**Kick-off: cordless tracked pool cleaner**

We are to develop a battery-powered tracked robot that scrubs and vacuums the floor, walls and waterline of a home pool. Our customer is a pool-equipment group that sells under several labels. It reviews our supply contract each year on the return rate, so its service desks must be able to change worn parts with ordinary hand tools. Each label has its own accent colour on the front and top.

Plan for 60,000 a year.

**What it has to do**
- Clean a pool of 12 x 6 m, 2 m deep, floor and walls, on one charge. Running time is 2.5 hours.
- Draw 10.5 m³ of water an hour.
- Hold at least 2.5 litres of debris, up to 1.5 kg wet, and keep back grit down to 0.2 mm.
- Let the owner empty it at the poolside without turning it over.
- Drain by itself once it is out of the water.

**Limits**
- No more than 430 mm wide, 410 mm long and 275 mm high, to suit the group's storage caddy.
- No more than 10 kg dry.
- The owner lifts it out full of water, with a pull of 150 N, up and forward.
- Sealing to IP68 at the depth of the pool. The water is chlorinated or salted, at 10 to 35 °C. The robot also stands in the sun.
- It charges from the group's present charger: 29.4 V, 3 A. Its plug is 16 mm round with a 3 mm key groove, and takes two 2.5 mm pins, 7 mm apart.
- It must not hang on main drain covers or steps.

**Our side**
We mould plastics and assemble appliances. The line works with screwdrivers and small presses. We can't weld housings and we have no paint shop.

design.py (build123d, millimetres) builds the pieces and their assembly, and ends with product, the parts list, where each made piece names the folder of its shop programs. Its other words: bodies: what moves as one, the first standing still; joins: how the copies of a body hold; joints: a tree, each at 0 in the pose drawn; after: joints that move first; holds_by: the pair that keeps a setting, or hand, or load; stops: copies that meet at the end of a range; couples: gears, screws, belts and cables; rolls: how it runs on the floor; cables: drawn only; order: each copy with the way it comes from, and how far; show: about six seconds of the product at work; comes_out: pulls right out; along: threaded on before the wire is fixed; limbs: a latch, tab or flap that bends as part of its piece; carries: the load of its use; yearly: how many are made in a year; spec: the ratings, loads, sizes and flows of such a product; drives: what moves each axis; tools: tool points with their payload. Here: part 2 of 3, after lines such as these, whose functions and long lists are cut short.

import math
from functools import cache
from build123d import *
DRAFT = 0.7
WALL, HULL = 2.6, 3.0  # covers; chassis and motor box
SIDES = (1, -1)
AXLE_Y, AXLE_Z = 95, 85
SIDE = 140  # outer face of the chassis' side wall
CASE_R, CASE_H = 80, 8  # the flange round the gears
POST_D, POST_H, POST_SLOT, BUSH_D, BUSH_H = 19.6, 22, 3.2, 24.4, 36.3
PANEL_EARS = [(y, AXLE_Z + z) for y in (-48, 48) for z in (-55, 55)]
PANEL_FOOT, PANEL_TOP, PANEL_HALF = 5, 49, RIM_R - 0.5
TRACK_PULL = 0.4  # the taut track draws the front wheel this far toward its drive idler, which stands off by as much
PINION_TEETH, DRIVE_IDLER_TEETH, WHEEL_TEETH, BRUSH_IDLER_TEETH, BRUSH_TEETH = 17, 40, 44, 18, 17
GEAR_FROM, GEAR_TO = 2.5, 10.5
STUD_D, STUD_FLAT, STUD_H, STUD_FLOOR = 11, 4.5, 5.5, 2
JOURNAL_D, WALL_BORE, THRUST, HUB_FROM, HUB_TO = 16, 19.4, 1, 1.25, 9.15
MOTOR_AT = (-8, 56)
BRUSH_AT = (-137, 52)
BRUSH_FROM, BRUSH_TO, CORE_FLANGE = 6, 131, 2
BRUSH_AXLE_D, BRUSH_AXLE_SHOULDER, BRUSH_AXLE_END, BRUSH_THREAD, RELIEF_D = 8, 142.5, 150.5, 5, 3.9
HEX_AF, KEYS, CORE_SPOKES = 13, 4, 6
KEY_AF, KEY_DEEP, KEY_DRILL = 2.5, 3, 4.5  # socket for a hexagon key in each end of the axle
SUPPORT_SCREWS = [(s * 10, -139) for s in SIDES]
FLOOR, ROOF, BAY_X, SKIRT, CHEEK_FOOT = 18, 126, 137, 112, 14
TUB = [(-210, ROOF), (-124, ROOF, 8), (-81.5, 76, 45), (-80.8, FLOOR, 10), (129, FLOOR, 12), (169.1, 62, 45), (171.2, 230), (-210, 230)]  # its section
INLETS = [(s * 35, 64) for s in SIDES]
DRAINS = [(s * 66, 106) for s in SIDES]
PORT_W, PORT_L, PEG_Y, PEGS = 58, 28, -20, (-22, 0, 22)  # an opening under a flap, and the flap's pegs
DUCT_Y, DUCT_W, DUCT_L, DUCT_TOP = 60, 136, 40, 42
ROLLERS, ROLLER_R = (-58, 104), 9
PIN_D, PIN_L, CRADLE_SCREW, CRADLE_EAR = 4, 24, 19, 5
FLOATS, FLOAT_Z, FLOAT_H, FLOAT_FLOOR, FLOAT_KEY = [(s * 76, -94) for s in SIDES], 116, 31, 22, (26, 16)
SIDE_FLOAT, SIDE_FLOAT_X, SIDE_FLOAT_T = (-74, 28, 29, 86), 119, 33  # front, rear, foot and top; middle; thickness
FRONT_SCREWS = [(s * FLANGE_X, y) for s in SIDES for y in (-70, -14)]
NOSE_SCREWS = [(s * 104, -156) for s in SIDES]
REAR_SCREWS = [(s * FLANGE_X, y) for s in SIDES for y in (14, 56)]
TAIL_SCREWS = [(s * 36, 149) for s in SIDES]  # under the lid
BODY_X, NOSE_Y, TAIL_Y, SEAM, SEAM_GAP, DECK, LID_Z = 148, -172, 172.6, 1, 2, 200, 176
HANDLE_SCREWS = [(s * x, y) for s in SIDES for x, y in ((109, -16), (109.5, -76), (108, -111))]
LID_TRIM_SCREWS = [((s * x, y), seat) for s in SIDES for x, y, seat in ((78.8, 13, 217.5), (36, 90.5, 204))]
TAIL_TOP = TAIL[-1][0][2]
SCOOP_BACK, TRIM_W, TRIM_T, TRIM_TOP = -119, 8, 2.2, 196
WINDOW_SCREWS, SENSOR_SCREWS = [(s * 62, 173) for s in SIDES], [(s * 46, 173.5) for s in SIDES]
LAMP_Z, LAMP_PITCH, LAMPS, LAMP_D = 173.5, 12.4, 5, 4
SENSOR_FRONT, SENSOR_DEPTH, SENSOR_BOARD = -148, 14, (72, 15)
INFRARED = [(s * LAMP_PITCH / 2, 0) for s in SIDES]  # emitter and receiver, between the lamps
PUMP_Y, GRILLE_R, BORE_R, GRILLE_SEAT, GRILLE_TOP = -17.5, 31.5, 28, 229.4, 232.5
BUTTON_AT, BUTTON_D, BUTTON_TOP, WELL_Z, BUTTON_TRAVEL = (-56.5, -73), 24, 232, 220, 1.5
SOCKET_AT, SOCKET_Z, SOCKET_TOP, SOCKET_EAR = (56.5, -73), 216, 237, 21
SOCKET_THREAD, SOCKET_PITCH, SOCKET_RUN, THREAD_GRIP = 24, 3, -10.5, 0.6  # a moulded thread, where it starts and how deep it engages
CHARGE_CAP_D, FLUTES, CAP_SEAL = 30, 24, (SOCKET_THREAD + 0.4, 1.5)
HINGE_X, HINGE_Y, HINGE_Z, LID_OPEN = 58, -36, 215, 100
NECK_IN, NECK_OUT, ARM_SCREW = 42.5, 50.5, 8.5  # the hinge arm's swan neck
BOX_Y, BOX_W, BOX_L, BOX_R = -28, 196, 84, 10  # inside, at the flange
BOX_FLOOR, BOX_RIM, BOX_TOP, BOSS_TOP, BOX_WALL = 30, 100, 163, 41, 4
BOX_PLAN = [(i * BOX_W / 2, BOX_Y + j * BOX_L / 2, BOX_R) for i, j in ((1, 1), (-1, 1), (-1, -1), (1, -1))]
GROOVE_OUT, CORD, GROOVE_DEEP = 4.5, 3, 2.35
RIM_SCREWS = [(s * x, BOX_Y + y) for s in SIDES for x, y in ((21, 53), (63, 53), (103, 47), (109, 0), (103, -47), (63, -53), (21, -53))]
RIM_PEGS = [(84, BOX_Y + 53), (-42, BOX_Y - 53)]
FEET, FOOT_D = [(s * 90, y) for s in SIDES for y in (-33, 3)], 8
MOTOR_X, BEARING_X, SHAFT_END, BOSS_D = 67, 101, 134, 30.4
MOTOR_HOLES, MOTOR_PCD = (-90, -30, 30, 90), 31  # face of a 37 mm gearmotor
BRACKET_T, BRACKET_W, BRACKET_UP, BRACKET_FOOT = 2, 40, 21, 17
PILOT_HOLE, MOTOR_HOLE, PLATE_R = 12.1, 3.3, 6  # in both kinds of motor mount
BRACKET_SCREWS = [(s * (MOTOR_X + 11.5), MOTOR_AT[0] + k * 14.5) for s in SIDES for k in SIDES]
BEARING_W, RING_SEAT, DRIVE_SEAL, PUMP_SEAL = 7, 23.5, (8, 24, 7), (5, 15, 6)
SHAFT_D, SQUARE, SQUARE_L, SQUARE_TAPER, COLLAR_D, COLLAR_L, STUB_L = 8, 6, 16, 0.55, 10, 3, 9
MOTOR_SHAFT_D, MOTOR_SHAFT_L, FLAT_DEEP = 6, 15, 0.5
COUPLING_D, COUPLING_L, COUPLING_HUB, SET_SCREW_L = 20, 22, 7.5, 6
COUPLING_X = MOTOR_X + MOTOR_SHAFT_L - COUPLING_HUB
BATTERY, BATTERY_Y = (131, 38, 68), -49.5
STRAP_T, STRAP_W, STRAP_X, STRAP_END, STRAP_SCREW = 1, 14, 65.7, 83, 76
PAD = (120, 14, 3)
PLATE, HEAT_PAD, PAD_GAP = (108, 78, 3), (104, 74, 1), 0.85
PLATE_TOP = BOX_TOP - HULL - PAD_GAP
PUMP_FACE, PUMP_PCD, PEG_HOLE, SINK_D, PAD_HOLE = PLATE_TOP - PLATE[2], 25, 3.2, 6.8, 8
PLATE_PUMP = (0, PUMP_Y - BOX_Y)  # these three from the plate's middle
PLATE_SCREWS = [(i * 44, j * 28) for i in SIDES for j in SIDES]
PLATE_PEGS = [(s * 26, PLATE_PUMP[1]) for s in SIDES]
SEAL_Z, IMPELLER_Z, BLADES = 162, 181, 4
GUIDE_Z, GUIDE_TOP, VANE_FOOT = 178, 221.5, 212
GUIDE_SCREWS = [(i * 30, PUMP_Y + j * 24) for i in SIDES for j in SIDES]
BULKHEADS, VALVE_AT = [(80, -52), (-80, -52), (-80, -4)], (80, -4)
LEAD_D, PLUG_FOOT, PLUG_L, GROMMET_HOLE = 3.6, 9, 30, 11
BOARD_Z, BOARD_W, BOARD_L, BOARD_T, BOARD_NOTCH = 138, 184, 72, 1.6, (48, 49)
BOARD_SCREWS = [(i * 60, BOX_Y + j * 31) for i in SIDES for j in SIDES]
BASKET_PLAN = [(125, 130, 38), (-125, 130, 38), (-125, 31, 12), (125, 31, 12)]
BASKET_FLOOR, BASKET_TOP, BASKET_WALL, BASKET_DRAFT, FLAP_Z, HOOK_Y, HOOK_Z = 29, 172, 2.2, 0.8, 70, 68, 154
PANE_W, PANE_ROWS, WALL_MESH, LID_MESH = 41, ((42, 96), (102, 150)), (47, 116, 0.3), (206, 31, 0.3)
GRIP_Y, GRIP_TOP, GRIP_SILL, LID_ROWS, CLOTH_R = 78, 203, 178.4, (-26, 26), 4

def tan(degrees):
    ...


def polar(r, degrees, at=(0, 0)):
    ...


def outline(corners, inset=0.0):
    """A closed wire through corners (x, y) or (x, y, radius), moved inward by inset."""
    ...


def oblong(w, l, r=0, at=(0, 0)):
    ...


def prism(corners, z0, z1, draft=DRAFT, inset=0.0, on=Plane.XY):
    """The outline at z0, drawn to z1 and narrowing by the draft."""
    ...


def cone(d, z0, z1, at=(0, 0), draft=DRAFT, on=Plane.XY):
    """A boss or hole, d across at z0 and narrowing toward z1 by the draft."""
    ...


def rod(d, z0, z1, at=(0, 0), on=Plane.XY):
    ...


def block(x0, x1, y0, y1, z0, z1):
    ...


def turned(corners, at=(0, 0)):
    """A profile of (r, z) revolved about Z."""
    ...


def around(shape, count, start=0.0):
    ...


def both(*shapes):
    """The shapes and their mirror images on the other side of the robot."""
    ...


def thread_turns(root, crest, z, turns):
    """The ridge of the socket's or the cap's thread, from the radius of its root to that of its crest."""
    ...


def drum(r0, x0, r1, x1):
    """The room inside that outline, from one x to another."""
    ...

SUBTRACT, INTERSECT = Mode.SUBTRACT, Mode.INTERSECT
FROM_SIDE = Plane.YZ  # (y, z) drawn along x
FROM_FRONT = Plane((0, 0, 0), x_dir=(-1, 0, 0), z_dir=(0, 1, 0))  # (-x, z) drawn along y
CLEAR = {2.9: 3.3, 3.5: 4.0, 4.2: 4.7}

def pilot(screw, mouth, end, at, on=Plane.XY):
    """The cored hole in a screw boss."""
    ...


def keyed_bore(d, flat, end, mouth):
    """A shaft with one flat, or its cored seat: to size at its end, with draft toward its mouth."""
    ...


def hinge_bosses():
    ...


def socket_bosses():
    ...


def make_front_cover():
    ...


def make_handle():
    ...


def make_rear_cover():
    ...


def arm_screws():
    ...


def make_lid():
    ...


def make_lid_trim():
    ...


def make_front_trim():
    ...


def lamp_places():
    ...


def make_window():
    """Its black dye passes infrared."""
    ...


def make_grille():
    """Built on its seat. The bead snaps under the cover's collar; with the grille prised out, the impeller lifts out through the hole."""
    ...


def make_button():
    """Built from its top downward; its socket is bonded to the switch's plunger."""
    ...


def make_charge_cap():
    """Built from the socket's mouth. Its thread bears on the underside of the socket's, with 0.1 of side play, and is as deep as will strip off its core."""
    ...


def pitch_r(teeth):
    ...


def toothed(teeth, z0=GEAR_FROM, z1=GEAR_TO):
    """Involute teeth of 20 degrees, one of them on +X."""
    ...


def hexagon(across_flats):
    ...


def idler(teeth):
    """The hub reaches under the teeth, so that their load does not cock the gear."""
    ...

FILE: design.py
@cache
def make_drive_idler():
    return idler(DRIVE_IDLER_TEETH)


@cache
def make_brush_idler():
    return idler(BRUSH_IDLER_TEETH)


@cache
def make_drive_pinion():
    """Its hub runs in a wall bush and sits on the square of the drive shaft, which tapers as its bore does: 16 MPa at the 2 N m that the current limit allows.."""
    end = SHAFT_END - SIDE
    with BuildPart() as pinion:
        add(toothed(PINION_TEETH))
        add(turned([(2.2, end), (2.2, end + 3), (4.9, end + 3), (5, 3.7), (7.4, 3.7), (7.5, GEAR_TO), (10, GEAR_TO), (10, HUB_FROM), (JOURNAL_D / 2, HUB_FROM), (JOURNAL_D / 2 - 0.07, end + 1), (7.1, end), (6.9, end - 14), (2.2, end - 14)]))
        add(turned([(0, end + 3), (4.9, end + 3), (5, 3.7), (7.4, 3.7), (7.5, GEAR_TO), (0, GEAR_TO)]), mode=SUBTRACT)
        add([prism(oblong(SQUARE + 0.06, SQUARE + 0.06, 0.4), end, end - 14, -SQUARE_TAPER), prism(oblong(SQUARE + 1.3, SQUARE + 1.3, 1), end - 14, end - 13.4, 45)], mode=SUBTRACT)
    return pinion.part


@cache
def make_brush_gear():
    """Runs in a wall bush and on the brush axle."""
    end, floor = BRUSH_TO + CORE_FLANGE + 0.2 - SIDE, BRUSH_AXLE_SHOULDER - SIDE - 0.3
    with BuildPart() as gear:
        add(toothed(BRUSH_TEETH))
        add([rod(20, HUB_FROM, GEAR_FROM), cone(JOURNAL_D, HUB_FROM, end, draft=0.55), prism(hexagon(HEX_AF), end, end - 15)])
        add([cone(15, GEAR_TO, floor), cone(BRUSH_AXLE_D + 0.8, floor, end - 16, draft=0.55)], mode=SUBTRACT)
    return gear.part


@cache
def make_brush_support():
    """Built round the brush axle; its foot is screwed under the roof of the brush bay."""
    top, foot_y = ROOF - BRUSH_AT[1], SUPPORT_SCREWS[0][1] - BRUSH_AT[0]
    with BuildPart() as support:
        with BuildSketch():
            Circle(32)
            Polygon((-22, 0), (22, 0), (foot_y + 11, top - 1), (foot_y - 11, top - 1), align=None)
        extrude(amount=1.4, both=True)
        for s in SIDES:
            add([cone(14, 0, s * 3.7), cone(66, 0, s * 2.6) - cone(61, 0, s * 3, draft=-DRAFT)])
            add(prism(oblong(22, 3, 0, (foot_y, top - 1.5)), 0, s * 15, 0.55))
        add(rod(BRUSH_AXLE_D + 0.2, -5, 5), mode=SUBTRACT)
        add([rod(CLEAR[2.9], -top - 1, 5 - top, (foot_y, x), Plane.XZ) for x, _ in SUPPORT_SCREWS], mode=SUBTRACT)
    return support.part


@cache
def make_brush_axle():
    """Thread M5 at each end, with a socket for the key that holds it while a nut is turned.."""
    r, t, shoulder, end = BRUSH_AXLE_D / 2, BRUSH_THREAD / 2, BRUSH_AXLE_SHOULDER, BRUSH_AXLE_END
    half = [(r, shoulder - 0.5), (r - 0.5, shoulder), (RELIEF_D / 2, shoulder), (RELIEF_D / 2, shoulder + 1.5), (t, shoulder + 1.5), (t, end - 0.6), (t - 0.6, end),
            (KEY_AF / 2, end), (KEY_AF / 2, end - KEY_DRILL), (0, end - KEY_DRILL - KEY_AF / 2 * tan(20))]
    with BuildPart() as axle:
        add(turned(half + [(x, -z) for x, z in reversed(half)]))
        add([prism(hexagon(KEY_AF + 0.04), s * end, s * (end - KEY_DEEP), 0) for s in SIDES], mode=SUBTRACT)
    return axle.part


def third_corner(a, to_a, b, to_b):
    """Where an idler lies that meshes with the gears at a and b."""
    d = math.dist(a, b)
    return polar(to_a, bearing_of(a, b) + math.degrees(math.acos((to_a ** 2 + d ** 2 - to_b ** 2) / (2 * to_a * d))), a)


def bearing_of(a, b):
    return math.degrees(math.atan2(b[1] - a[1], b[0] - a[0]))


def meshed(a, teeth_a, angle_a, b, teeth_b):
    """The angle, next to upright, at which gear b meshes with gear a."""
    line, step = bearing_of(a, b), 360 / teeth_b
    return 90 + (line + 90 + step / 2 + (line - angle_a) * teeth_a / teeth_b + step / 2) % step - step / 2


FRONT_AT, REAR_AT = (-AXLE_Y, AXLE_Z), (AXLE_Y, AXLE_Z)
DRIVE_IDLER_AT = third_corner(FRONT_AT, pitch_r(WHEEL_TEETH + DRIVE_IDLER_TEETH) + TRACK_PULL, MOTOR_AT, pitch_r(PINION_TEETH + DRIVE_IDLER_TEETH))
BRUSH_IDLER_AT = third_corner(FRONT_AT, pitch_r(WHEEL_TEETH + BRUSH_IDLER_TEETH), BRUSH_AT, pitch_r(BRUSH_TEETH + BRUSH_IDLER_TEETH))
DRIVE_IDLER_TURN = meshed(FRONT_AT, WHEEL_TEETH, 0, DRIVE_IDLER_AT, DRIVE_IDLER_TEETH)
PINION_TURN = meshed(DRIVE_IDLER_AT, DRIVE_IDLER_TEETH, DRIVE_IDLER_TURN, MOTOR_AT, PINION_TEETH)
BRUSH_IDLER_TURN = meshed(FRONT_AT, WHEEL_TEETH, 0, BRUSH_IDLER_AT, BRUSH_IDLER_TEETH)
BRUSH_TURN = meshed(BRUSH_IDLER_AT, BRUSH_IDLER_TEETH, BRUSH_IDLER_TURN, BRUSH_AT, BRUSH_TEETH) - 360 / BRUSH_TEETH


# Chassis

def tub_section(inset):
    return prism(TUB, -SIDE - 5, SIDE + 5, 0, inset, FROM_SIDE)


def between_walls(z0, x0, z1):
    """The room between the side walls, x0 to each side at z0 and narrower toward z1."""
    x1 = x0 - abs(z1 - z0) * tan(0.55)
    return prism([(-x0, z0), (x0, z0), (x1, z1), (-x1, z1)], -220, 220, 0, on=FROM_FRONT)


def roller_bosses():
    return [(k * CRADLE_SCREW, y) for y in ROLLERS for k in SIDES]


def flap_holes(places, z0, z1):
    """The opening under each flap and the holes for its pegs."""
    return [cut for x, y in places for cut in (prism(oblong(PORT_W, PORT_L, 3, (x, y)), z0, z1, 0), *(rod(3.4, z0, z1, (x + dx, y + PEG_Y)) for dx in PEGS))]


def gear_case():
    """What stands on the outside of the left wall but for its flange."""
    wall, foot = FROM_SIDE.offset(SIDE), prism([(-160, 0), (160, 0), (SIDE + 10, CHEEK_FOOT + 0.15), (SIDE, CHEEK_FOOT), (-SIDE, CHEEK_FOOT), (-SIDE - 10, CHEEK_FOOT + 0.15)], -200, 200, 0, on=FROM_FRONT)
    parts = [drum(CASE_R, SIDE, CASE_R - 0.08, SIDE + CASE_H) - drum(CASE_R - HULL, SIDE, CASE_R - HULL + 0.08, SIDE + CASE_H) - foot]
    for at in (FRONT_AT, REAR_AT):
        post = [cone(POST_D, 0, POST_H) - [cone(POST_D - 4.6, 0, POST_H, draft=-DRAFT), prism(oblong(POST_D + 2, POST_SLOT), POST_H, POST_H - 2.9)], cone(8.4, 0, POST_H), *around(prism(oblong(5.6, 1.9, 0, (6, 0)), 0, POST_H - 3), 4),
                rod(31, 0, 0.7) - rod(BUSH_D + 1, 0, 1)]  # the wheel's thrust face
        parts += [wall.location * Pos(*at) * p for p in post]
    for at in (DRIVE_IDLER_AT, BRUSH_IDLER_AT):
        parts += [wall.location * Pos(*at) * p for p in (keyed_bore(STUD_D, STUD_FLAT, STUD_H, 0), rod(JOURNAL_D + 5, 0, THRUST) - rod(JOURNAL_D + 0.6, 0, 2))]
    return parts + [cone(7, 0, PANEL_FOOT, at, on=wall) for at in PANEL_EARS]


def wall_holes():
    wall = FROM_SIDE.offset(SIDE)
    holes = [rod(WALL_BORE, -6, 2, at, wall) for at in (MOTOR_AT, BRUSH_AT)] + [pilot(4.2, POST_H, 0, at, wall) for at in (FRONT_AT, REAR_AT)]
    return holes + [pilot(3.5, STUD_H, -6, at, wall) for at in (DRIVE_IDLER_AT, BRUSH_IDLER_AT)] + [pilot(2.9, PANEL_FOOT, -6, at, wall) for at in PANEL_EARS]


@cache
def make_chassis():
    floor, top = FLOOR + HULL, AXLE_Z + CASE_R
    duct = oblong(DUCT_W, DUCT_L, 6, (0, DUCT_Y))
    with BuildPart() as chassis:
        add(drum(CASE_R, -SIDE, CASE_R, SIDE) - block(-150, 150, -200, 200, 0, CHEEK_FOOT))
        add(between_walls(top + 5, BAY_X + 0.35, 10) & (tub_section(HULL) + block(-150, 150, 140, 200, SKIRT, 200)), mode=SUBTRACT)
        add(between_walls(10, BAY_X + 1.1, ROOF + 1) - tub_section(0), mode=SUBTRACT)
        add(block(-BAY_X + 0.8, BAY_X - 0.8, NOSE_Y + 3.2, -155, ROOF, ROOF + HULL))
        add(both(*gear_case()))
        add(both(*wall_holes()), mode=SUBTRACT)
        for at in FLOATS:  # a post with a key and a seat of ribs
            post = [cone(5.8, FLOAT_Z + FLOAT_FLOOR, 76, at, -DRAFT), prism(oblong(FLOAT_KEY[0], 1.8, 0, at), FLOAT_Z + FLOAT_KEY[1], FLOAT_Z - 1, -DRAFT)]
            add([part & tub_section(1) for part in post + [prism(oblong(w, l, 0, at), FLOAT_Z, 76, -DRAFT) for w, l in ((48, 2.4), (2, 14))]])
            add(pilot(2.9, FLOAT_Z + FLOAT_FLOOR, FLOAT_Z + FLOAT_FLOOR - 10, at), mode=SUBTRACT)
        for x, y in TAIL_SCREWS:  # a post for the rear cover, tied to the wall
            add([part & tub_section(1) for part in (cone(5.8, TAIL_TOP - WALL, 30, (x, y), -0.55), prism(oblong(1.6, 22, 0, (x, y + 11)), SKIRT - 2, 30, -0.55))])
            add(pilot(2.9, TAIL_TOP - WALL, TAIL_TOP - 14, (x, y)), mode=SUBTRACT)
        # the floor and the stub of its sprue
        add(cone(6, FLOOR + 1, CHEEK_FOOT))
        add([prism(oblong(2 * BAY_X - 1, 2, 0, (0, y)), floor - 1, BOX_FLOOR - 2) for y in (-42, -15, 14, 34)] + [prism(oblong(2, 112, 0, (x, -22)), floor - 1, BOX_FLOOR - 2) for x in (-108, -45, 45, 108)])
        add([prism(oblong(10, 2.6, 0, (x, y + k * (FOOT_D / 2 + 1.15))), floor - 1, floor + 4, 6) for x, y in FEET[1::2] for k in SIDES])  # line the drive shafts up with the wall bushes
        add(both(*(prism(oblong(11, 3.4, 0, (133, AXLE_Y + k * 7)), floor - 1, 125, 0.55) for k in SIDES)))  # brace the wall behind the rear axles
        add([prism(duct, floor - 1, DUCT_TOP), prism(duct, floor - 1, BASKET_FLOOR, inset=-3), *both(prism(oblong(2.2, 70, 0, (104, 82)), floor - 1, BASKET_FLOOR))])
        add([prism(oblong(15.6, 24.6, 3, (0, y)), floor - 1, 28.4) for y in ROLLERS])
        add([cone(6.2, floor - 1, 28.4, at) for at in roller_bosses()] + [cone(6.2, ROOF + 1, ROOF + 9.5, at) for at in SUPPORT_SCREWS])
        add([prism(duct, FLOOR - 1, DUCT_TOP + 1, inset=2.4), prism(duct, FLOOR - 1, BASKET_FLOOR - WALL, inset=-0.4), *(prism(oblong(11.4, 20.4, 1, (0, y)), FLOOR - 1, 26.2) for y in ROLLERS)], mode=SUBTRACT)
        add(flap_holes(DRAINS, FLOOR - 1, floor + 1), mode=SUBTRACT)
        add([pilot(2.9, FLOOR, 26.4, at) for at in roller_bosses()] + [pilot(2.9, ROOF, ROOF + 7.5, at) for at in SUPPORT_SCREWS], mode=SUBTRACT)
        add([rod(CLEAR[3.5], FLOOR - 1, floor + 1, at) for at in FEET] + [rod(CLEAR[3.5], ROOF - 1, ROOF + 4, at) for at in NOSE_SCREWS], mode=SUBTRACT)
        add([rod(CLEAR[2.9], top - 4, top + 1, at) for at in FRONT_SCREWS + REAR_SCREWS], mode=SUBTRACT)
    return chassis.part


@cache
def make_pin_cradle():
    """Holds a pin along X against the face that it is screwed to: at the lid's hinges and the rollers.."""
    slot = [(-2.05, 1), (-2.05, -PIN_D, 1.9), (2.05, -PIN_D, 1.9), (2.05, 1)]
    with BuildPart() as cradle:
        add(both(prism(oblong(9.2, 9, 1, (10, 0)), 0, -6.5), prism(oblong(12, 8.4, 3.5, (17.4, 0)), 0, -CRADLE_EAR), block(6, 9.5, -13, -3, 0, -3)))
        add(block(-9.5, 9.5, -13.5, -10.5, 0, -3))
        add(prism(slot, -PIN_L / 2 - 0.2, PIN_L / 2 + 0.2, 0, on=FROM_SIDE), mode=SUBTRACT)
        add(both(rod(CLEAR[2.9], -CRADLE_EAR - 1, 1, (CRADLE_SCREW, 0))), mode=SUBTRACT)
    return cradle.part


@cache
def make_roller():
    """Carries the floor over drain covers and steps.."""
    half = [(2.15, 5), (4.2, 5), (4.4, 1.3), (6.3, 1.3), (6.5, 4.6), (8.2, 4.6), (ROLLER_R - 0.1, 3.6)]
    with BuildPart() as roller:
        add(turned(half + [(ROLLER_R, 0)] + [(r, -z) for r, z in reversed(half)]))
    return roller.part


@cache
def make_flap():
    """Built on the face that it seals, over the middle of its opening."""
    with BuildPart() as flap:
        add([prism(oblong(PORT_W + 5, PORT_L + 13, 3, (0, -3.5)), 0, 1, 0), prism(oblong(PORT_W - 2, 6, 2, (0, PEG_Y)), 0.5, 3, 0)])
        add(prism(oblong(PORT_W + 3, PORT_L + 3, 3, (0, 0.5)), 0.9, 3.6, 30))  # stiff enough not to be pushed through the opening
        add([turned([(0, 1), (1.7, 1), (1.7, -HULL), (2.3, -HULL), (2.3, -HULL - 0.5), (1.1, -HULL - 2.6), (0, -HULL - 2.6)], (x, PEG_Y)) for x in PEGS])
    return flap.part


@cache
def make_float():
    """With the side and cover floats, two of them leave the flooded robot about 1.3 N heavy, with its lift 3 mm above its weight."""
    with BuildPart() as foam:
        add(prism(oblong(116, 37, 4), 0, FLOAT_H, 1))
        add([cone(7, 0, FLOAT_FLOOR + 1), prism(oblong(FLOAT_KEY[0] + 1, 2.8), 0, FLOAT_KEY[1] + 1), cone(14, FLOAT_FLOOR, FLOAT_H + 1, draft=-1)], mode=SUBTRACT)
    return foam.part


@cache
def make_side_float():
    """Built as seen from the side. It is pushed onto a bearing boss of the motor box, low under the flange, and lifts out with the box.."""
    front, rear, foot, top = SIDE_FLOAT
    with BuildPart() as foam:
        for s in SIDES:
            add(prism([(front, foot, 4), (rear, foot, 4), (rear, top, 4), (front, top, 4)], 0, s * SIDE_FLOAT_T / 2, 1))
        add([cone(BOSS_D - 1.2, 0, s * SIDE_FLOAT_T / 2, MOTOR_AT, -1) for s in SIDES], mode=SUBTRACT)
    return foam.part


@cache
def make_hinge_arm():
    """Built round its pin, Y up, with the lid shut.."""
    leg = Rot(0, 0, -LID_OPEN)
    with BuildPart() as arm:
        with BuildSketch():
            Circle(NECK_OUT)
            Circle(NECK_IN, mode=SUBTRACT)
            Polygon((0, 0), polar(90, -LID_OPEN), (90, -90), (90, 0), align=None, mode=INTERSECT)
            with Locations(leg * Pos(NECK_OUT / 2 - 0.3, 0)):
                Rectangle(NECK_OUT - 0.6, 8)
        extrude(amount=2.7, both=True)
        for s in SIDES:
            add([cone(9.4, 0, s * 5), prism(oblong(10.5, 3.2, 0, (NECK_IN + 5.25, -0.6)), 0, s * 13, 0.55)])
        add(rod(PIN_D + 0.2, -6, 6), mode=SUBTRACT)
        add([rod(CLEAR[2.9], -3, 4, (NECK_OUT - 1.5, k * ARM_SCREW), Plane.XZ) for k in SIDES], mode=SUBTRACT)
    return arm.part


# Filter basket

def basket_body(inset, floor):
    return prism(BASKET_PLAN, BASKET_TOP + bool(inset), floor, BASKET_DRAFT, inset - bool(inset) * tan(BASKET_DRAFT))


def basket_duct(grown, top):
    return prism(oblong(DUCT_W + 0.8, DUCT_L + 0.8, 6.4, (0, DUCT_Y)), BASKET_FLOOR - 1 + 2 * bool(grown), top, inset=-grown)


def panes():
    """A frame on the inside of the wall for each column of windows, at the basket's rim: Y up the wall, Z into the basket."""
    (x, rear, _), front = BASKET_PLAN[0], BASKET_PLAN[2][1]
    walls = [(Pos(0, rear), (-54, 0, 54)), (Pos(0, front) * Rot(0, 0, 180), (-81, -27, 27, 81)), *((Pos(s * x, HOOK_Y) * Rot(0, 0, -90 * s), (0,)) for s in SIDES)]
    return [wall * Pos(u, -BASKET_WALL, BASKET_TOP) * Rot(90 - BASKET_DRAFT, 0, 0) for wall, columns in walls for u in columns]


def pane_windows():
    """Each from within the cloth out through the wall."""
    return [place * prism(oblong(PANE_W, z1 - z0, 3, (0, (z0 + z1) / 2 - BASKET_TOP)), -WALL_MESH[2] / 2, -4, 0) for place in panes() for z0, z1 in PANE_ROWS]


def wall_meshes():
    """Moulded in, flush with the inside of the wall."""
    return [place * Pos(0, (PANE_ROWS[0][0] + PANE_ROWS[1][1]) / 2 - BASKET_TOP, -WALL_MESH[2]) * make_wall_mesh() for place in panes()]


def lid_meshes():
    return [Pos(0, GRIP_Y + v, BASKET_TOP) * make_lid_mesh() for v in LID_ROWS]


@cache
def make_basket():
    x = BASKET_PLAN[0][0]
    with BuildPart() as basket:
        add(basket_body(0, BASKET_FLOOR))
        add(basket_body(BASKET_WALL, BASKET_FLOOR + BASKET_WALL), mode=SUBTRACT)
        add(basket_duct(BASKET_WALL, FLAP_Z))
        add([basket_duct(0, FLAP_Z - HULL), *pane_windows()], mode=SUBTRACT)
        add(wall_meshes(), mode=SUBTRACT)
        add(flap_holes(INLETS, FLAP_Z - HULL - 0.01, FLAP_Z + 1), mode=SUBTRACT)
        add(both(prism([(x - 1, HOOK_Z), (x + 1.7, HOOK_Z), (x + 1.7, HOOK_Z + 0.8), (x - 1, HOOK_Z + 6)], HOOK_Y - 6, HOOK_Y + 6, 0, on=FROM_FRONT)))  # barbs for the lid
    return basket.part


GRIP_GAP = [(-43, GRIP_SILL), (-40.8, GRIP_TOP - 3.4, 5.8), (40.8, GRIP_TOP - 3.4, 5.8), (43, GRIP_SILL)]


def grip_gap():
    return prism(GRIP_GAP, GRIP_Y + 7, GRIP_Y - 7, on=FROM_FRONT)


def grip_hollow():
    return prism(oblong(86, 6.7, 0, (0, GRIP_Y)), BASKET_TOP - 1, GRIP_SILL - 2.4)


def hook_windows():
    return both(block(BASKET_PLAN[0][0] + 0.25, 200, HOOK_Y - 6.5, HOOK_Y + 6.5, HOOK_Z - 0.05, HOOK_Z + 5))


@cache
def make_basket_lid():
    """Two ribs under it carry the full basket from the hooks to the grip."""
    x, top = BASKET_PLAN[0][0], BASKET_TOP + 2.4
    tab = [(x + 0.3, BASKET_TOP), (x + 0.5, HOOK_Z - 3), (x + 1.3, HOOK_Z - 5), (x + 2.4, HOOK_Z - 5), (x + 2.1, top), (x - 1, top), (x - 1, BASKET_TOP)]
    arch = [(-47, BASKET_TOP), (-44, GRIP_TOP, 9), (44, GRIP_TOP, 9), (47, BASKET_TOP)]
    with BuildPart() as lid:
        add(prism(BASKET_PLAN, BASKET_TOP, top, 0))
        add(prism(BASKET_PLAN, BASKET_TOP, BASKET_TOP - 6, 1, BASKET_WALL + 0.2) - prism(BASKET_PLAN, BASKET_TOP, BASKET_TOP - 7, -DRAFT, BASKET_WALL + 2))
        add([prism(oblong(2 * x - 7, 2, 0, (0, GRIP_Y + s * 8)), BASKET_TOP, BASKET_TOP - 11) for s in SIDES])
        add([prism(oblong(44, 25, 3, (u, GRIP_Y + v)), BASKET_TOP - 1, top + 1, 0) for u in (-77, -26, 26, 77) for v in LID_ROWS], mode=SUBTRACT)
        add(lid_meshes(), mode=SUBTRACT)
        add(prism(arch, 60, 100, 0, on=FROM_FRONT) & prism(oblong(120, 11.5, 0, (0, GRIP_Y)), BASKET_TOP, GRIP_TOP + 1))
        add(both(prism(tab, HOOK_Y - 12, HOOK_Y + 12, 0, on=FROM_FRONT) & prism(oblong(300, 21, 0, (0, HOOK_Y)), HOOK_Z - 8, 180)))
        add([grip_gap(), grip_hollow(), *hook_windows()], mode=SUBTRACT)
    return lid.part


def cloth(w, l, t):
    with BuildPart() as sheet:
        with BuildSketch():
            RectangleRounded(w, l, CLOTH_R)
        extrude(amount=t)
    return sheet.part


@cache
def make_wall_mesh():
    return cloth(*WALL_MESH)


@cache
def make_lid_mesh():
    return cloth(*LID_MESH)


# Sealed unit

def strap_bosses():
    return [(s * STRAP_SCREW, BATTERY_Y) for s in SIDES]


def shaft_seat():
    """For a 608 bearing in its tolerance ring, a shaft seal and the ring that retains it, stepped outward."""
    r, mouth = DRIVE_SEAL[1] / 2, BEARING_W + DRIVE_SEAL[2] + 2
    steps = [(0, -5), (9, -5), (9, 0), (RING_SEAT / 2, 0), (RING_SEAT / 2, BEARING_W), (r, BEARING_W), (r, mouth - 0.6), (r + 0.6, mouth + 0.4), (0, mouth + 0.4)]
    return FROM_SIDE.offset(BEARING_X).location * turned(steps, MOTOR_AT)


@cache
def make_motor_box():
    floor, under = BOX_FLOOR + HULL, BOX_RIM - 4.4
    with BuildPart() as box:
        add([prism(BOX_PLAN, BOX_RIM, BOX_FLOOR, inset=-BOX_WALL), prism(BOX_PLAN, BOX_RIM, under, inset=-15.5)])
        add([cone(7, under + 1, under - 8.5, at) for at in RIM_SCREWS] + both(cone(BOSS_D, BOX_W / 2 + 1, BEARING_X + 16, MOTOR_AT, on=FROM_SIDE)))
        add([cone(FOOT_D, BOX_FLOOR, FLOOR + HULL, at) for at in FEET])
        add(prism(BOX_PLAN, BOX_RIM, floor), mode=SUBTRACT)
        add(prism(BOX_PLAN, BOX_RIM, BOX_RIM - GROOVE_DEEP, 0, -GROOVE_OUT - 1.9) - prism(BOX_PLAN, BOX_RIM, BOX_RIM - 3, 0, 1.9 - GROOVE_OUT), mode=SUBTRACT)
        add([cone(7, floor - 1, BOSS_TOP, at) for at in BRACKET_SCREWS + strap_bosses()])
        add(prism(oblong(120, 1.8, 0, (0, BATTERY_Y + BATTERY[1] / 2 + 1)), floor - 1, floor + 8))  # keeps the battery against the front wall
        add(both(shaft_seat()), mode=SUBTRACT)
        add([pilot(3.5, BOSS_TOP, floor - 1, at) for at in BRACKET_SCREWS + strap_bosses()], mode=SUBTRACT)
        add([pilot(3.5, FLOOR + HULL, floor - 1.5, at) for at in FEET] + [pilot(3.5, BOX_RIM, under - 8.5, at) for at in RIM_SCREWS], mode=SUBTRACT)
        add([cone(3.25, BOX_RIM, under, at) for at in RIM_PEGS], mode=SUBTRACT)
    return box.part


@cache
def make_box_gasket():
    with BuildPart() as gasket:
        path = outline(BOX_PLAN, -GROOVE_OUT)
        with BuildSketch(Plane(path @ 0, z_dir=path % 0)):
            Circle(CORD / 2)
        sweep(path=path)
    return gasket.part


def on_lid(places):
    return [(x, y + BOX_Y) for x, y in places]

@cache
def make_box_lid():
    under, r, mouth = BOX_TOP - HULL, PUMP_SEAL[1] / 2, SEAL_Z + PUMP_SEAL[2] + 2
    with BuildPart() as lid:
        add([prism(BOX_PLAN, BOX_RIM, BOX_TOP, inset=-BOX_WALL), prism(BOX_PLAN, BOX_RIM, BOX_RIM + 4, inset=-15.5)])
        add(prism(BOX_PLAN, BOX_RIM, under), mode=SUBTRACT)
        add([cone(20.4, under, mouth, (0, PUMP_Y)), *(cone(6.4, under + 1, GUIDE_Z, at) for at in GUIDE_SCREWS), *(rod(3, BOX_RIM + 1, BOX_RIM - 3, at) for at in RIM_PEGS)])
        add([cone(7, under + 1, end, at) for at in on_lid(PLATE_SCREWS) for end in (PLATE_TOP, BOX_TOP + 9.5)] + [cone(6.6, under + 1, BOARD_Z, at) for at in BOARD_SCREWS])
        add([rod(3, under + 1, PUMP_FACE - 0.5, at) for at in on_lid(PLATE_PEGS)])  # centre the pump on its seal
        add(turned([(0, 150), (3.5, 150), (3.5, SEAL_Z), (r, SEAL_Z), (r, mouth - 0.6), (r + 0.6, mouth + 0.4), (0, mouth + 0.4)], (0, PUMP_Y)), mode=SUBTRACT)  # seat of a shaft seal and its retaining ring
        add([rod(12.3, 150, 170, at) for at in (*BULKHEADS, VALVE_AT)] + [cone(CLEAR[3.5] + 0.1, BOX_RIM + 4, BOX_RIM, at) for at in RIM_SCREWS], mode=SUBTRACT)
        add([pilot(3.5, PLATE_TOP, BOX_TOP + 7, at) for at in on_lid(PLATE_SCREWS)] + [pilot(2.9, BOARD_Z, under - 4, at) for at in BOARD_SCREWS], mode=SUBTRACT)
        add([pilot(2.9, GUIDE_Z, BOX_TOP, at) for at in GUIDE_SCREWS], mode=SUBTRACT)
    return lid.part


@cache
def make_motor_bracket():
    """Built round the motor's axis, from its face."""
    t, foot = BRACKET_T, BOSS_TOP - MOTOR_AT[1]
    section = [(0, BRACKET_UP), (0, foot, 2 * t), (BRACKET_FOOT, foot), (BRACKET_FOOT, foot + t), (t, foot + t, t), (t, BRACKET_UP)]
    with BuildPart() as bracket:
        add(prism(section, -BRACKET_W / 2, BRACKET_W / 2, 0, on=Plane.XZ))
        ends = [e for e in bracket.edges() if abs(e.center().Y) > BRACKET_W / 2 - 0.1 and (e.center().Z > BRACKET_UP - 0.1 or e.center().X > BRACKET_FOOT - 0.1)]
        fillet(ends, PLATE_R)
        add([rod(PILOT_HOLE, -1, 3, on=FROM_SIDE), *(rod(MOTOR_HOLE, -1, 3, polar(MOTOR_PCD / 2, 90 + a), FROM_SIDE) for a in MOTOR_HOLES)], mode=SUBTRACT)
        add([rod(CLEAR[3.5], foot - 1, foot + 3, (x - MOTOR_X, y - MOTOR_AT[0])) for x, y in BRACKET_SCREWS[:2]], mode=SUBTRACT)
    return bracket.part


STRAP_H = BOX_FLOOR + HULL + BATTERY[2] + 2 - BOSS_TOP  # squeezes the pad to 2


@cache
def make_battery_strap():
    t, x = STRAP_T, STRAP_X
    under, over = [(STRAP_END, 0), (x, 0, 2 * t), (x, STRAP_H, t)], [(x + t, STRAP_H + t, 2 * t), (x + t, t, t), (STRAP_END, t)]
    mirrored = lambda half: [(-c[0], *c[1:]) for c in reversed(half)]
    with BuildPart() as strap:
        add(prism(under + mirrored(under) + mirrored(over) + over, -STRAP_W / 2, STRAP_W / 2, 0, on=Plane.XZ))
        add(both(rod(CLEAR[3.5], -1, 2, (STRAP_SCREW, 0))), mode=SUBTRACT)
    return strap.part


@cache
def make_battery_pad():
    return cloth(*PAD)


def pump_holes(at=(0, 0)):
    return [polar(PUMP_PCD / 2, 45 + 90 * k, at) for k in range(4)]


@cache
def make_pump_plate():
    """Carries the pump motor, and spreads its 10 W over the top of the lid, which the pumped water cools: 2.1 K/W."""
    t, sink = PLATE[2], (SINK_D - MOTOR_HOLE) / 2
    with BuildPart() as plate:
        with BuildSketch():
            RectangleRounded(*PLATE[:2], PLATE_R)
            for d, places in ((PILOT_HOLE, [PLATE_PUMP]), (MOTOR_HOLE, pump_holes(PLATE_PUMP)), (CLEAR[3.5], PLATE_SCREWS), (PEG_HOLE, PLATE_PEGS)):
                with Locations(places):
                    Circle(d / 2, mode=SUBTRACT)
        extrude(amount=t)
        add([cone(SINK_D, t, t - sink, at, 45) for at in pump_holes(PLATE_PUMP)], mode=SUBTRACT)
    return plate.part


@cache
def make_heat_pad():
    """Soft silicone filled to 1 W/m K, squeezed between the pump plate and the lid."""
    with BuildPart() as pad:
        add(cloth(*HEAT_PAD))
        add([rod(PAD_HOLE, 0, HEAT_PAD[2], at) for at in (PLATE_PUMP, *PLATE_SCREWS, *PLATE_PEGS)], mode=SUBTRACT)
    return pad.part


SHAFT_L, STUB_END, STUB_D = SHAFT_END - BEARING_X, -COLLAR_L - STUB_L, SHAFT_D - 0.02
JOURNALS = [(SHAFT_D - 0.02, SHAFT_L - 1, BEARING_W + 0.5), (SHAFT_D + 0.005, BEARING_W + 0.5, 0)]  # ground: the land for the seal, and the k5 seat of the bearing
TAP_DEEP = 8.5


@cache
def make_drive_shaft():
    """Built from the shoulder for its 608 bearing. A square with M4 in its end for the pinion; a flat on the stub for the coupling's set screw."""
    stub = [(COLLAR_D / 2, 0), (COLLAR_D / 2, -COLLAR_L), (STUB_D / 2, -COLLAR_L), (STUB_D / 2, STUB_END + 0.5), (STUB_D / 2 - 0.5, STUB_END), (0, STUB_END)]
    with BuildPart() as shaft:
        add(turned([(0, SHAFT_L - TAP_DEEP - 2.6), (1.65, SHAFT_L - TAP_DEEP - 2), (1.65, SHAFT_L - TAP_DEEP), (2, SHAFT_L - TAP_DEEP), (2, SHAFT_L), (SHAFT_D / 2 - 0.5, SHAFT_L),
                    *((d / 2, z) for d, *ends in JOURNALS for z in ends), *stub]))
        add([rod(12, SHAFT_L - SQUARE_L, SHAFT_L) - prism(oblong(SQUARE, SQUARE), SHAFT_L, SHAFT_L - SQUARE_L, -SQUARE_TAPER), block(SHAFT_D / 2 - FLAT_DEEP, 6, -6, 6, STUB_END, STUB_END + COUPLING_HUB)], mode=SUBTRACT)
    return shaft.part


BLADE_WRAP, BLADE_RISE, BLADE_T, HUB_R, HUB_H = 72, 8.5, 1.8, 6.3, 15


def blade(low, high, r0, r1, beyond=0):
    """A helical slab from low to high about a blade's middle face."""
    def section(angle):
        z = 2.5 + BLADE_RISE * angle / BLADE_WRAP
        return Wire.make_polygon([(*polar(r, -angle), z + dz) for r, dz in ((r0, low), (r1, low), (r1, high), (r0, high))])
    return Solid.make_loft([section(-beyond + (BLADE_WRAP + 2 * beyond) * k / 6) for k in range(7)])


@cache
def make_impeller():
    with BuildPart() as impeller:
        add([cone(2 * HUB_R, 2.5 + BLADE_RISE / 2, end, draft=1) for end in (0, HUB_H)])
        add(around(blade(-BLADE_T / 2, BLADE_T / 2, HUB_R - 1, BORE_R - 1), BLADES))
        add([keyed_bore(5.02, 2.01, 9, 0), rod(3.3, 0, HUB_H), rod(6.6, 12, HUB_H)], mode=SUBTRACT)
    return impeller.part


@cache
def make_flow_guide():
    """Built from its feet. It is open at the top, so that the impeller comes out through it."""
    high = GUIDE_TOP - GUIDE_Z
    with BuildPart() as guide:
        add([prism(oblong(16, 8, 3.9, (math.hypot(x, y - PUMP_Y) - 4, 0)), 0, 2.6, 0).rotate(Axis.Z, bearing_of((0, PUMP_Y), (x, y))) for x, y in GUIDE_SCREWS])
        add(rod(2 * BORE_R + 8, 0, 2.6) + cone(2 * BORE_R + 5.2, 0, high))
        add(turned([(0, 0), (BORE_R + 2.6, 0), (BORE_R + 0.8, 1), (BORE_R + 0.1, 3), (BORE_R - 0.4, high), (0, high)]), mode=SUBTRACT)
        add([rod(CLEAR[2.9], -1, 4, (x, y - PUMP_Y)) for x, y in GUIDE_SCREWS] + around(prism(oblong(8, 2.6, 0, (BORE_R + 1, 0)), high, high - 3, 5), 6, 30), mode=SUBTRACT)
    return guide.part


# Electrics

BOARD_HOLES = [(x, y - BOX_Y) for x, y in BOARD_SCREWS]
LEAD_SLOTS, SLOT_W = [(-x, y - BOX_Y) for x, y in BULKHEADS], 6


def lead_slots(s):
    """The corners of the slots in one end of the board, going round anticlockwise."""
    edge, r = s * BOARD_W / 2, SLOT_W / 2
    return [corner for x, y in sorted(LEAD_SLOTS, key=lambda at: s * at[1]) if s * x > 0
            for corner in ((edge, y - s * r, 2), (x - s * r, y - s * r, 2), (x - s * r, y + s * r, 2), (edge, y + s * r, 2))]


BOARD_OUTLINE = [(BOARD_W / 2, BOARD_L / 2, 6), (BOARD_NOTCH[0] / 2, BOARD_L / 2, 2), (BOARD_NOTCH[0] / 2, BOARD_L / 2 - BOARD_NOTCH[1], 14), (-BOARD_NOTCH[0] / 2, BOARD_L / 2 - BOARD_NOTCH[1], 14),
                 (-BOARD_NOTCH[0] / 2, BOARD_L / 2, 2), (-BOARD_W / 2, BOARD_L / 2, 6), *lead_slots(-1), (-BOARD_W / 2, -BOARD_L / 2, 6), (BOARD_W / 2, -BOARD_L / 2, 6), *lead_slots(1)]


@cache
def make_control_board():
    """Hangs under the lid of the motor box with its parts downward."""
    with BuildPart() as board:
        add(prism(BOARD_OUTLINE, 0, BOARD_T, 0))
        add([rod(3.2, 0, BOARD_T, at) for at in BOARD_HOLES], mode=SUBTRACT)
    return board.part


@cache
def make_sensor_board():
    with BuildPart() as board:
        add(prism(oblong(*SENSOR_BOARD, 1), 0, BOARD_T, 0))
    return board.part


SENSOR_LEDGE = 7.6  # from the housing's back to the board's front
DEPTH_PORT, PORT_D, PORT_FOOT = (31.5, 0), 3.4, 9.5


@cache
def make_sensor_housing():
    """Built from its open back toward the window; its five light pipes are the lamps. but for their ends."""
    plan = oblong(SENSOR_BOARD[0] + 0.6, SENSOR_BOARD[1] + 0.6, 1.3)
    with BuildPart() as housing:
        add([prism(plan, 0, SENSOR_DEPTH, inset=-1.8), prism(oblong(2 * SENSOR_SCREWS[0][0] + 8, 8, 3.9), 0, 2, 0)])
        add([prism(plan, 0, SENSOR_LEDGE), prism(plan, 0, SENSOR_DEPTH - 1.8, inset=1)], mode=SUBTRACT)
        add([cone(LAMP_D, SENSOR_DEPTH - 1, SENSOR_DEPTH + 6.8, (x, 0)) for x, _ in lamp_places()])
        add([cone(3.6, SENSOR_DEPTH - 1, end, at) for at in INFRARED for end in (SENSOR_LEDGE + 2.8, SENSOR_DEPTH + 3.8)])  # lead the infrared from its lenses to the window
        add(prism(oblong(9, 6.6, 1, (DEPTH_PORT[0] + 1.2, 0)), SENSOR_DEPTH - 1, PORT_FOOT))  # a well over the depth sensor; gel shuts it and passes the pressure on
        add([rod(CLEAR[2.9], -1, 3, (x, 0)) for x, _ in SENSOR_SCREWS] + [rod(PORT_D, 5, SENSOR_DEPTH + 1, DEPTH_PORT)], mode=SUBTRACT)
    return housing.part


CONTACTS = [(-3.5, 0), (3.5, 0)]


@cache
def make_charge_socket():
    """Built from its mouth. The rib keys the charger's plug.."""
    ears, r = SOCKET_Z - SOCKET_TOP, SOCKET_THREAD / 2
    root = r - THREAD_GRIP - 0.1
    with BuildPart() as socket:
        add([turned([(0, 0), (root - 0.3, 0), (root, -0.3), (root, -12), (r + 0.02, -12), (r + 0.12, ears), (0, ears)]), rod(SOCKET_THREAD + 5, ears, ears - 3), prism(oblong(2 * SOCKET_EAR + 8, 8, 3.9), ears, ears - 3, 0)])
        add(thread_turns(root - 0.3, r, SOCKET_RUN, 3))
        add([cone(16.6, 0, -9) - prism(oblong(2.4, 5, 0, (0, 8.5)), 0, -10, -DRAFT), cone(16.6, ears - 3, -12)], mode=SUBTRACT)
        add([rod(2.54, -14, -8, at) for at in CONTACTS] + both(rod(CLEAR[2.9], ears - 4, ears + 1, (SOCKET_EAR, 0))), mode=SUBTRACT)
    return socket.part


@cache
def make_cap_seal():
    with BuildPart() as seal:
        Cylinder(CAP_SEAL[0] / 2, CAP_SEAL[1], align=(Align.CENTER, Align.CENTER, Align.MIN))
    return seal.part


# Bought parts

def pan_head(d, length, head, high, point):
    return turned([(0, -length), (0.1 * d if point else 0.38 * d, -length), (d / 2, (0.8 if point else 0.12) * d - length), (d / 2, 0), (head / 2, 0), (head / 2, 0.55 * high), (0.33 * head, high), (0, high)])


@cache
def make_tapping_screw(d, length):
    head, high = {2.9: (5.5, 2.41), 3.5: (6.6, 2.9), 4.2: (8, 3.49)}[d]
    return pan_head(d, length, head, high, True) - around(block(-0.5 * d, 0.5 * d, -0.4, 0.4, high / 2, high), 4)[:2]


@cache
def make_machine_screw(d, length):
    head, high = {3: (5.6, 2.4), 4: (8, 3.1)}[d]
    return pan_head(d, length, head, high, False) - around(block(-0.5 * d, 0.5 * d, -0.4, 0.4, high / 2, high), 4)[:2]


@cache
def make_set_screw():
    return turned([(0, -SET_SCREW_L), (1.55, -SET_SCREW_L), (2, 0.5 - SET_SCREW_L), (2, 0), (0, 0)]) - prism(hexagon(2), 0, -2.3, 0)


@cache
def make_countersunk_screw():
    return turned([(0, -8), (1.2, -8), (1.5, -7.7), (1.5, -1.86), (3.36, 0), (0, 0)]) - prism(hexagon(2), 0, -1.3, 0)


COUPLING_SCREWS = [(COUPLING_HUB / 2, MOTOR_SHAFT_D), (COUPLING_L - COUPLING_HUB / 2, SHAFT_D)]


@cache
def make_coupling():
    """From the motor's side. Its sliding disc takes up 1 mm of offset and keeps side loads off the gearhead; hubs and disc are drawn as one."""
    body = rod(COUPLING_D, 0, COUPLING_L) - (rod(COUPLING_D, COUPLING_HUB, COUPLING_L - COUPLING_HUB) - rod(COUPLING_D - 1, 0, COUPLING_L))
    bores = [rod(MOTOR_SHAFT_D + 0.02, 0, COUPLING_HUB + 0.5), rod(SHAFT_D + 0.02, COUPLING_L, COUPLING_L - COUPLING_HUB - 0.5)]
    return body - bores - [rod(4, 0, COUPLING_D, (0, z), FROM_SIDE) for z, _ in COUPLING_SCREWS]


@cache
def make_ring(bore, outside, high):
    return rod(outside, 0, high) - rod(bore, 0, high)


@cache
def make_push_in_ring(bore, t):
    """A narrow band whose sprung barbs bite into the wall of a bore."""
    return make_ring(0.68 * bore, bore + 0.08, t) - around(block(0.4 * bore, bore, -0.04 * bore, 0.04 * bore, -1, 1), 8)  # as fitted; free, it is 0.4 larger


@cache
def make_nut(d, across_flats, high):
    return prism(hexagon(across_flats), 0, high, 0) - rod(d, 0, high)


@cache
def make_lock_nut():
    return prism(hexagon(8), 0, 4.7, 0) + rod(7.4, 4.7, 6.2) - rod(BRUSH_THREAD, 0, 7)


@cache
def make_pin():
    return turned([(0, 0), (1.6, 0), (2, 0.4), (2, PIN_L - 0.4), (1.6, PIN_L), (0, PIN_L)])


@cache
def make_lip_seal(bore, outside, high):
    """Built on its back; its open side faces the water, which presses the lip on."""
    r, R = bore / 2, outside / 2 + 0.15
    return turned([(R, 0), (R, high), (R - 1.5, high), (R - 1.5, 2), (r + 1.8, 2), (r + 0.6, high * 0.8), (r - 0.15, high * 0.65), (r + 0.8, 0.5), (R - 2.5, 0.5), (R - 2.5, 0)])


@cache
def make_gearmotor():
    """From its face: planetary gearhead, then the brushless motor with its Hall sensors."""
    body = rod(37, 0, -27) + rod(36, -27, -62) + rod(12, 0, 2) - rod(MOTOR_SHAFT_D + 0.1, -10, 3)
    return body - [rod(3, 0, -6, polar(MOTOR_PCD / 2, 60 * k + 30)) for k in range(6)]


@cache
def make_gearmotor_shaft():
    return rod(MOTOR_SHAFT_D, -10, MOTOR_SHAFT_L) - block(MOTOR_SHAFT_D / 2 - FLAT_DEEP, 4, -4, 4, 4, MOTOR_SHAFT_L)


@cache
def make_pump_motor():
    return rod(42, 0, -45) + rod(12, 0, 2) - rod(5.1, -40, 3) - [rod(3, 0, -6, at) for at in pump_holes()]


PUMP_SHAFT_L = IMPELLER_Z + 9 - PUMP_FACE


@cache
def make_pump_shaft():
    return rod(5, -40, PUMP_SHAFT_L) - block(2, 4, -4, 4, PUMP_SHAFT_L - 10, PUMP_SHAFT_L) - rod(3, PUMP_SHAFT_L - 7, PUMP_SHAFT_L)


@cache
def make_battery():
    return prism(oblong(*BATTERY[:2], 9), 0, BATTERY[2], 0)


@cache
def make_bulkhead_socket():
    """Built on its flange, which lies inside the box: its board plug passes no hole and no nut."""
    return rod(10, -8, -3.5) + prism(hexagon(15), -3.5, 0, 0) + rod(12, 0, PLUG_FOOT - 0.5) + rod(8, PLUG_FOOT - 0.5, PLUG_FOOT + 6)


@cache
def make_plug():
    return turned([(4, 0), (5, 0), (5, 20), (3.2, 22), (2.6, PLUG_L), (0, PLUG_L), (0, 6), (4, 6)])


@cache
def make_grommet():
    r, bore, half = GROMMET_HOLE / 2, LEAD_D / 2 + 0.05, WALL / 2 + 0.1
    return turned([(r, half), (r + 1.5, half), (r + 1.5, half + 1.5), (bore, half + 1.5), (bore, -half - 2), (r - 0.5, -half - 2), (r + 0.7, -half - 0.5), (r + 0.7, -half), (r, -half)])


@cache
def make_relief_valve():
    """Lets out the gas of a failing cell; the box is tested with air through it too."""
    return rod(12, -8.5, 0) + prism(hexagon(17), 0, 3.5, 0) + rod(12, 3.5, 6) + rod(16, 6, 14)


@cache
def make_switch():
    return rod(12, -14, 0) + rod(10, -20, -14) + rod(15, 0, 1.5) - rod(9.1, -4 - BUTTON_TRAVEL, 2)


@cache
def make_switch_plunger():
    return rod(9, -4, BUTTON_TOP - 2 - WELL_Z)


@cache
def make_contact():
    return turned([(0, -17), (1.25, -17), (1.25, -2.5), (0.6, -1.8), (0, -1.8)])


@cache
def make_socket_potting():
    return cone(16.6, SOCKET_Z - SOCKET_TOP - 3, -12) - [rod(2.5, -17, -12, at) for at in CONTACTS]


@cache
def make_sensor_potting():
    return prism(oblong(SENSOR_BOARD[0] + 0.6, SENSOR_BOARD[1] + 0.6, 1.3), 0, SENSOR_LEDGE - BOARD_T)

@cache
def make_sensor_gel():
    return rod(PORT_D, PORT_FOOT, SENSOR_DEPTH - 1, DEPTH_PORT)


# Assembly

def at_side(s, at, angle=0, out=0):
    """On the left (1) or right (-1) wall, at (y, z), turned by angle, Z outward."""
    return Plane((s * (SIDE + out), *at), x_dir=(0, *polar(1, angle)), z_dir=(s, 0, 0)).location


def down(at, z):
    """Head up, on a face at z."""
    return Pos(*at, z)


def up(at, z):
    """Head down, under a face at z."""
    return Pos(*at, z) * Rot(0, 180, 0)


def pin_place(x, y, z):
    return Pos(x - PIN_L / 2, y, z) * Rot(0, 90, 0)


WHEELS = [(s, at) for s in SIDES for at in (FRONT_AT, REAR_AT)]
IDLERS = [(s, at) for s in SIDES for at in (DRIVE_IDLER_AT, BRUSH_IDLER_AT)]
HINGES = [(s * HINGE_X, HINGE_Y, HINGE_Z) for s in SIDES]
ROLLER_Z, COVER_TURN = FLOOR - PIN_D / 2, 62
PUMP = Pos(0, PUMP_Y, 0)
SENSOR = Plane((0, SENSOR_FRONT + SENSOR_DEPTH, LAMP_Z), x_dir=(1, 0, 0), z_dir=(0, -1, 0)).location
SOCKET = Pos(*SOCKET_AT, SOCKET_TOP)
FLAPS = [down(at, FLAP_Z) for at in INLETS] + [up(at, FLOOR) for at in DRAINS]
BACK_WALL = SCOOP_BACK + WALL + 0.3


def shaft_place(s, out=0):
    return at_side(s, MOTOR_AT, PINION_TURN, BEARING_X - SIDE + out)


if __name__ == "__main__":
    small, medium, long_small = make_tapping_screw(2.9, 9.5), make_tapping_screw(3.5, 9.5), make_tapping_screw(2.9, 13)
    assembly = Compound(children=[
        Pos() * make_chassis(),  # Chassis-1
        Pos() * make_front_cover(),  # Front cover-1
        Pos() * make_rear_cover(),  # Rear cover-1
        *[up(at, AXLE_Z + CASE_R - HULL) * long_small for at in FRONT_SCREWS + REAR_SCREWS],  # Cover screw
        *[down(at, TAIL_TOP) * small for at in TAIL_SCREWS],  # Tail screw
        *[up(at, ROOF) * make_tapping_screw(3.5, 16) for at in NOSE_SCREWS],  # Nose screw
        Pos() * make_handle(),  # Handle-1
        *[up(at, DECK - WALL) * make_tapping_screw(3.5, 16) for at in HANDLE_SCREWS],  # Handle screw
        Pos() * make_front_trim(),  # Front trim-1
        Pos() * make_window(),  # Window-1
        *[FROM_FRONT.location * Pos(*at, BACK_WALL) * make_tapping_screw(3.5, 16) for at in WINDOW_SCREWS],  # Window screw
        SENSOR * make_sensor_housing(),  # Sensor housing-1
        SENSOR * Pos(0, 0, SENSOR_LEDGE - BOARD_T) * make_sensor_board(),  # Sensor board-1
        SENSOR * make_sensor_potting(),  # Sensor potting-1
        SENSOR * make_sensor_gel(),  # Sensor gel-1
        FROM_FRONT.location * Pos(0, LAMP_Z, SCOOP_BACK + WALL / 2 + (LAMP_Z - 155) * tan(DRAFT)) * make_grommet(),  # Grommet-1
        *[SENSOR * up((x, 0), 0) * small for x, _ in SENSOR_SCREWS],  # Sensor screw
        PUMP * Pos(0, 0, GRILLE_SEAT) * make_grille(),  # Grille-1
        Pos(*BUTTON_AT, WELL_Z) * make_switch(),  # Switch-1
        Pos(*BUTTON_AT, WELL_Z) * make_switch_plunger(),  # Switch plunger-1
        Pos(*BUTTON_AT, BUTTON_TOP) * make_button(),  # Button-1
        SOCKET * make_charge_socket(),  # Charge socket-1
        *[SOCKET * Pos(*at) * make_contact() for at in CONTACTS],  # Charge contact
        SOCKET * make_socket_potting(),  # Socket potting-1
        *[up(at, SOCKET_Z - 3) * small for at in socket_bosses()],  # Socket screw
        SOCKET * make_charge_cap(),  # Charge cap-1
        SOCKET * Pos(0, 0, -0.3) * make_cap_seal(),  # Cap seal-1
        Pos() * make_lid(),  # Lid-1
        Pos() * make_lid_trim(),  # Lid trim-1
        *[up(at, seat - WALL * 0.8) * small for at, seat in LID_TRIM_SCREWS],  # Trim screw
        *[Pos(*at) * FROM_SIDE.location * make_hinge_arm() for at in HINGES],  # Hinge arm
        *[up(at, HINGE_Z - 2.35) * small for at in arm_screws()],  # Arm screw
        *[pin_place(*at) * make_pin() for at in HINGES + [(0, y, ROLLER_Z) for y in ROLLERS]],  # Pin
        *[Pos(x, y, z + PIN_D / 2) * make_pin_cradle() for x, y, z in HINGES] + [Pos(0, y, FLOOR) * Rot(0, 0, 180 * (y < 0)) * make_pin_cradle() for y in ROLLERS],  # Pin cradle
        *[up(at, HINGE_Z + PIN_D / 2 - CRADLE_EAR) * long_small for at in hinge_bosses()] + [up(at, FLOOR - CRADLE_EAR) * long_small for at in roller_bosses()],  # Cradle screw
        *[Pos(0, y, ROLLER_Z) * FROM_SIDE.location * make_roller() for y in ROLLERS],  # Roller
        *[Pos(*at, FLOAT_Z) * make_float() for at in FLOATS],  # Float
        *[Pos(*at, FLOAT_Z + FLOAT_FLOOR) * make_ring(3.2, 12, 0.8) for at in FLOATS],  # Float washer
        *[down(at, FLOAT_Z + FLOAT_FLOOR + 0.8) * small for at in FLOATS],  # Float screw
        *[FROM_SIDE.offset(s * SIDE_FLOAT_X).location * make_side_float() for s in SIDES],  # Side float
        Pos() * make_basket(),  # Basket-1
        Pos() * make_basket_lid(),  # Basket lid-1
        *wall_meshes(),  # Wall mesh
        *lid_meshes(),  # Lid mesh
        *[place * make_flap() for place in FLAPS],  # Flap
        Pos() * make_motor_box(),  # Motor box-1
        *[up(at, FLOOR) * make_tapping_screw(3.5, 13) for at in FEET],  # Foot screw
        Pos(0, 0, BOX_RIM - GROOVE_DEEP + CORD / 2) * make_box_gasket(),  # Box gasket-1
        Pos() * make_box_lid(),  # Box lid-1
        *[down(at, BOX_RIM + 4) * make_tapping_screw(3.5, 16) for at in RIM_SCREWS],  # Rim screw
        *[Pos(s * MOTOR_X, *MOTOR_AT) * Rot(0, 0, 90 - 90 * s) * make_motor_bracket() for s in SIDES],  # Motor bracket
        *[down(at, BOSS_TOP + BRACKET_T) * medium for at in BRACKET_SCREWS],  # Bracket screw
        *[at_side(s, MOTOR_AT, 90, MOTOR_X - SIDE) * make_gearmotor() for s in SIDES],  # Gearmotor
        *[shaft_place(s, MOTOR_X - BEARING_X) * make_gearmotor_shaft() for s in SIDES],  # Gearmotor shaft
        *[at_side(s, polar(MOTOR_PCD / 2, 90 + a, MOTOR_AT), 0, MOTOR_X + BRACKET_T - SIDE) * make_machine_screw(3, 6) for s in SIDES for a in MOTOR_HOLES],  # Motor screw
        *[shaft_place(s) * make_drive_shaft() for s in SIDES],  # Drive shaft
        *[shaft_place(s, COUPLING_X - BEARING_X) * make_coupling() for s in SIDES],  # Coupling
        *[shaft_place(s, COUPLING_X - BEARING_X + z) * Pos(d / 2 - FLAT_DEEP + SET_SCREW_L, 0) * Rot(0, 90, 0) * make_set_screw() for s in SIDES for z, d in COUPLING_SCREWS],  # Set screw
        *[shaft_place(s) * make_ring(SHAFT_D, 12.5, BEARING_W) for s in SIDES],  # Bearing inner ring
        *[shaft_place(s) * make_ring(12.6, 22, BEARING_W) for s in SIDES],  # Bearing outer ring
        *[shaft_place(s) * make_ring(22, RING_SEAT + 0.08, BEARING_W) for s in SIDES],  # Tolerance ring
        *[shaft_place(s, BEARING_W) * make_lip_seal(*DRIVE_SEAL) for s in SIDES],  # Drive seal
        *[shaft_place(s, BEARING_W + DRIVE_SEAL[2]) * make_push_in_ring(DRIVE_SEAL[1], 0.4) for s in SIDES],  # Drive seal retainer
        Pos(0, BATTERY_Y, BOX_FLOOR + HULL) * make_battery(),  # Battery-1
        Pos(0, BATTERY_Y, BOSS_TOP + STRAP_H - PAD[2]) * make_battery_pad(),  # Battery pad-1
        Pos(0, BATTERY_Y, BOSS_TOP) * make_battery_strap(),  # Battery strap-1
        *[down(at, BOSS_TOP + STRAP_T) * medium for at in strap_bosses()],  # Strap screw
        PUMP * Pos(0, 0, PUMP_FACE) * make_pump_motor(),  # Pump motor-1
        PUMP * Pos(0, 0, PUMP_FACE) * make_pump_shaft(),  # Pump shaft-1
        Pos(0, BOX_Y, PUMP_FACE) * make_pump_plate(),  # Pump plate-1
        *[PUMP * down(at, PLATE_TOP - 0.04) * make_countersunk_screw() for at in pump_holes()],  # Pump screw
        Pos(0, BOX_Y, PLATE_TOP) * make_heat_pad(),  # Heat pad-1
        *[up(at, PUMP_FACE) * make_tapping_screw(3.5, 13) for at in on_lid(PLATE_SCREWS)],  # Plate screw
        PUMP * Pos(0, 0, SEAL_Z) * make_lip_seal(*PUMP_SEAL),  # Pump seal-1
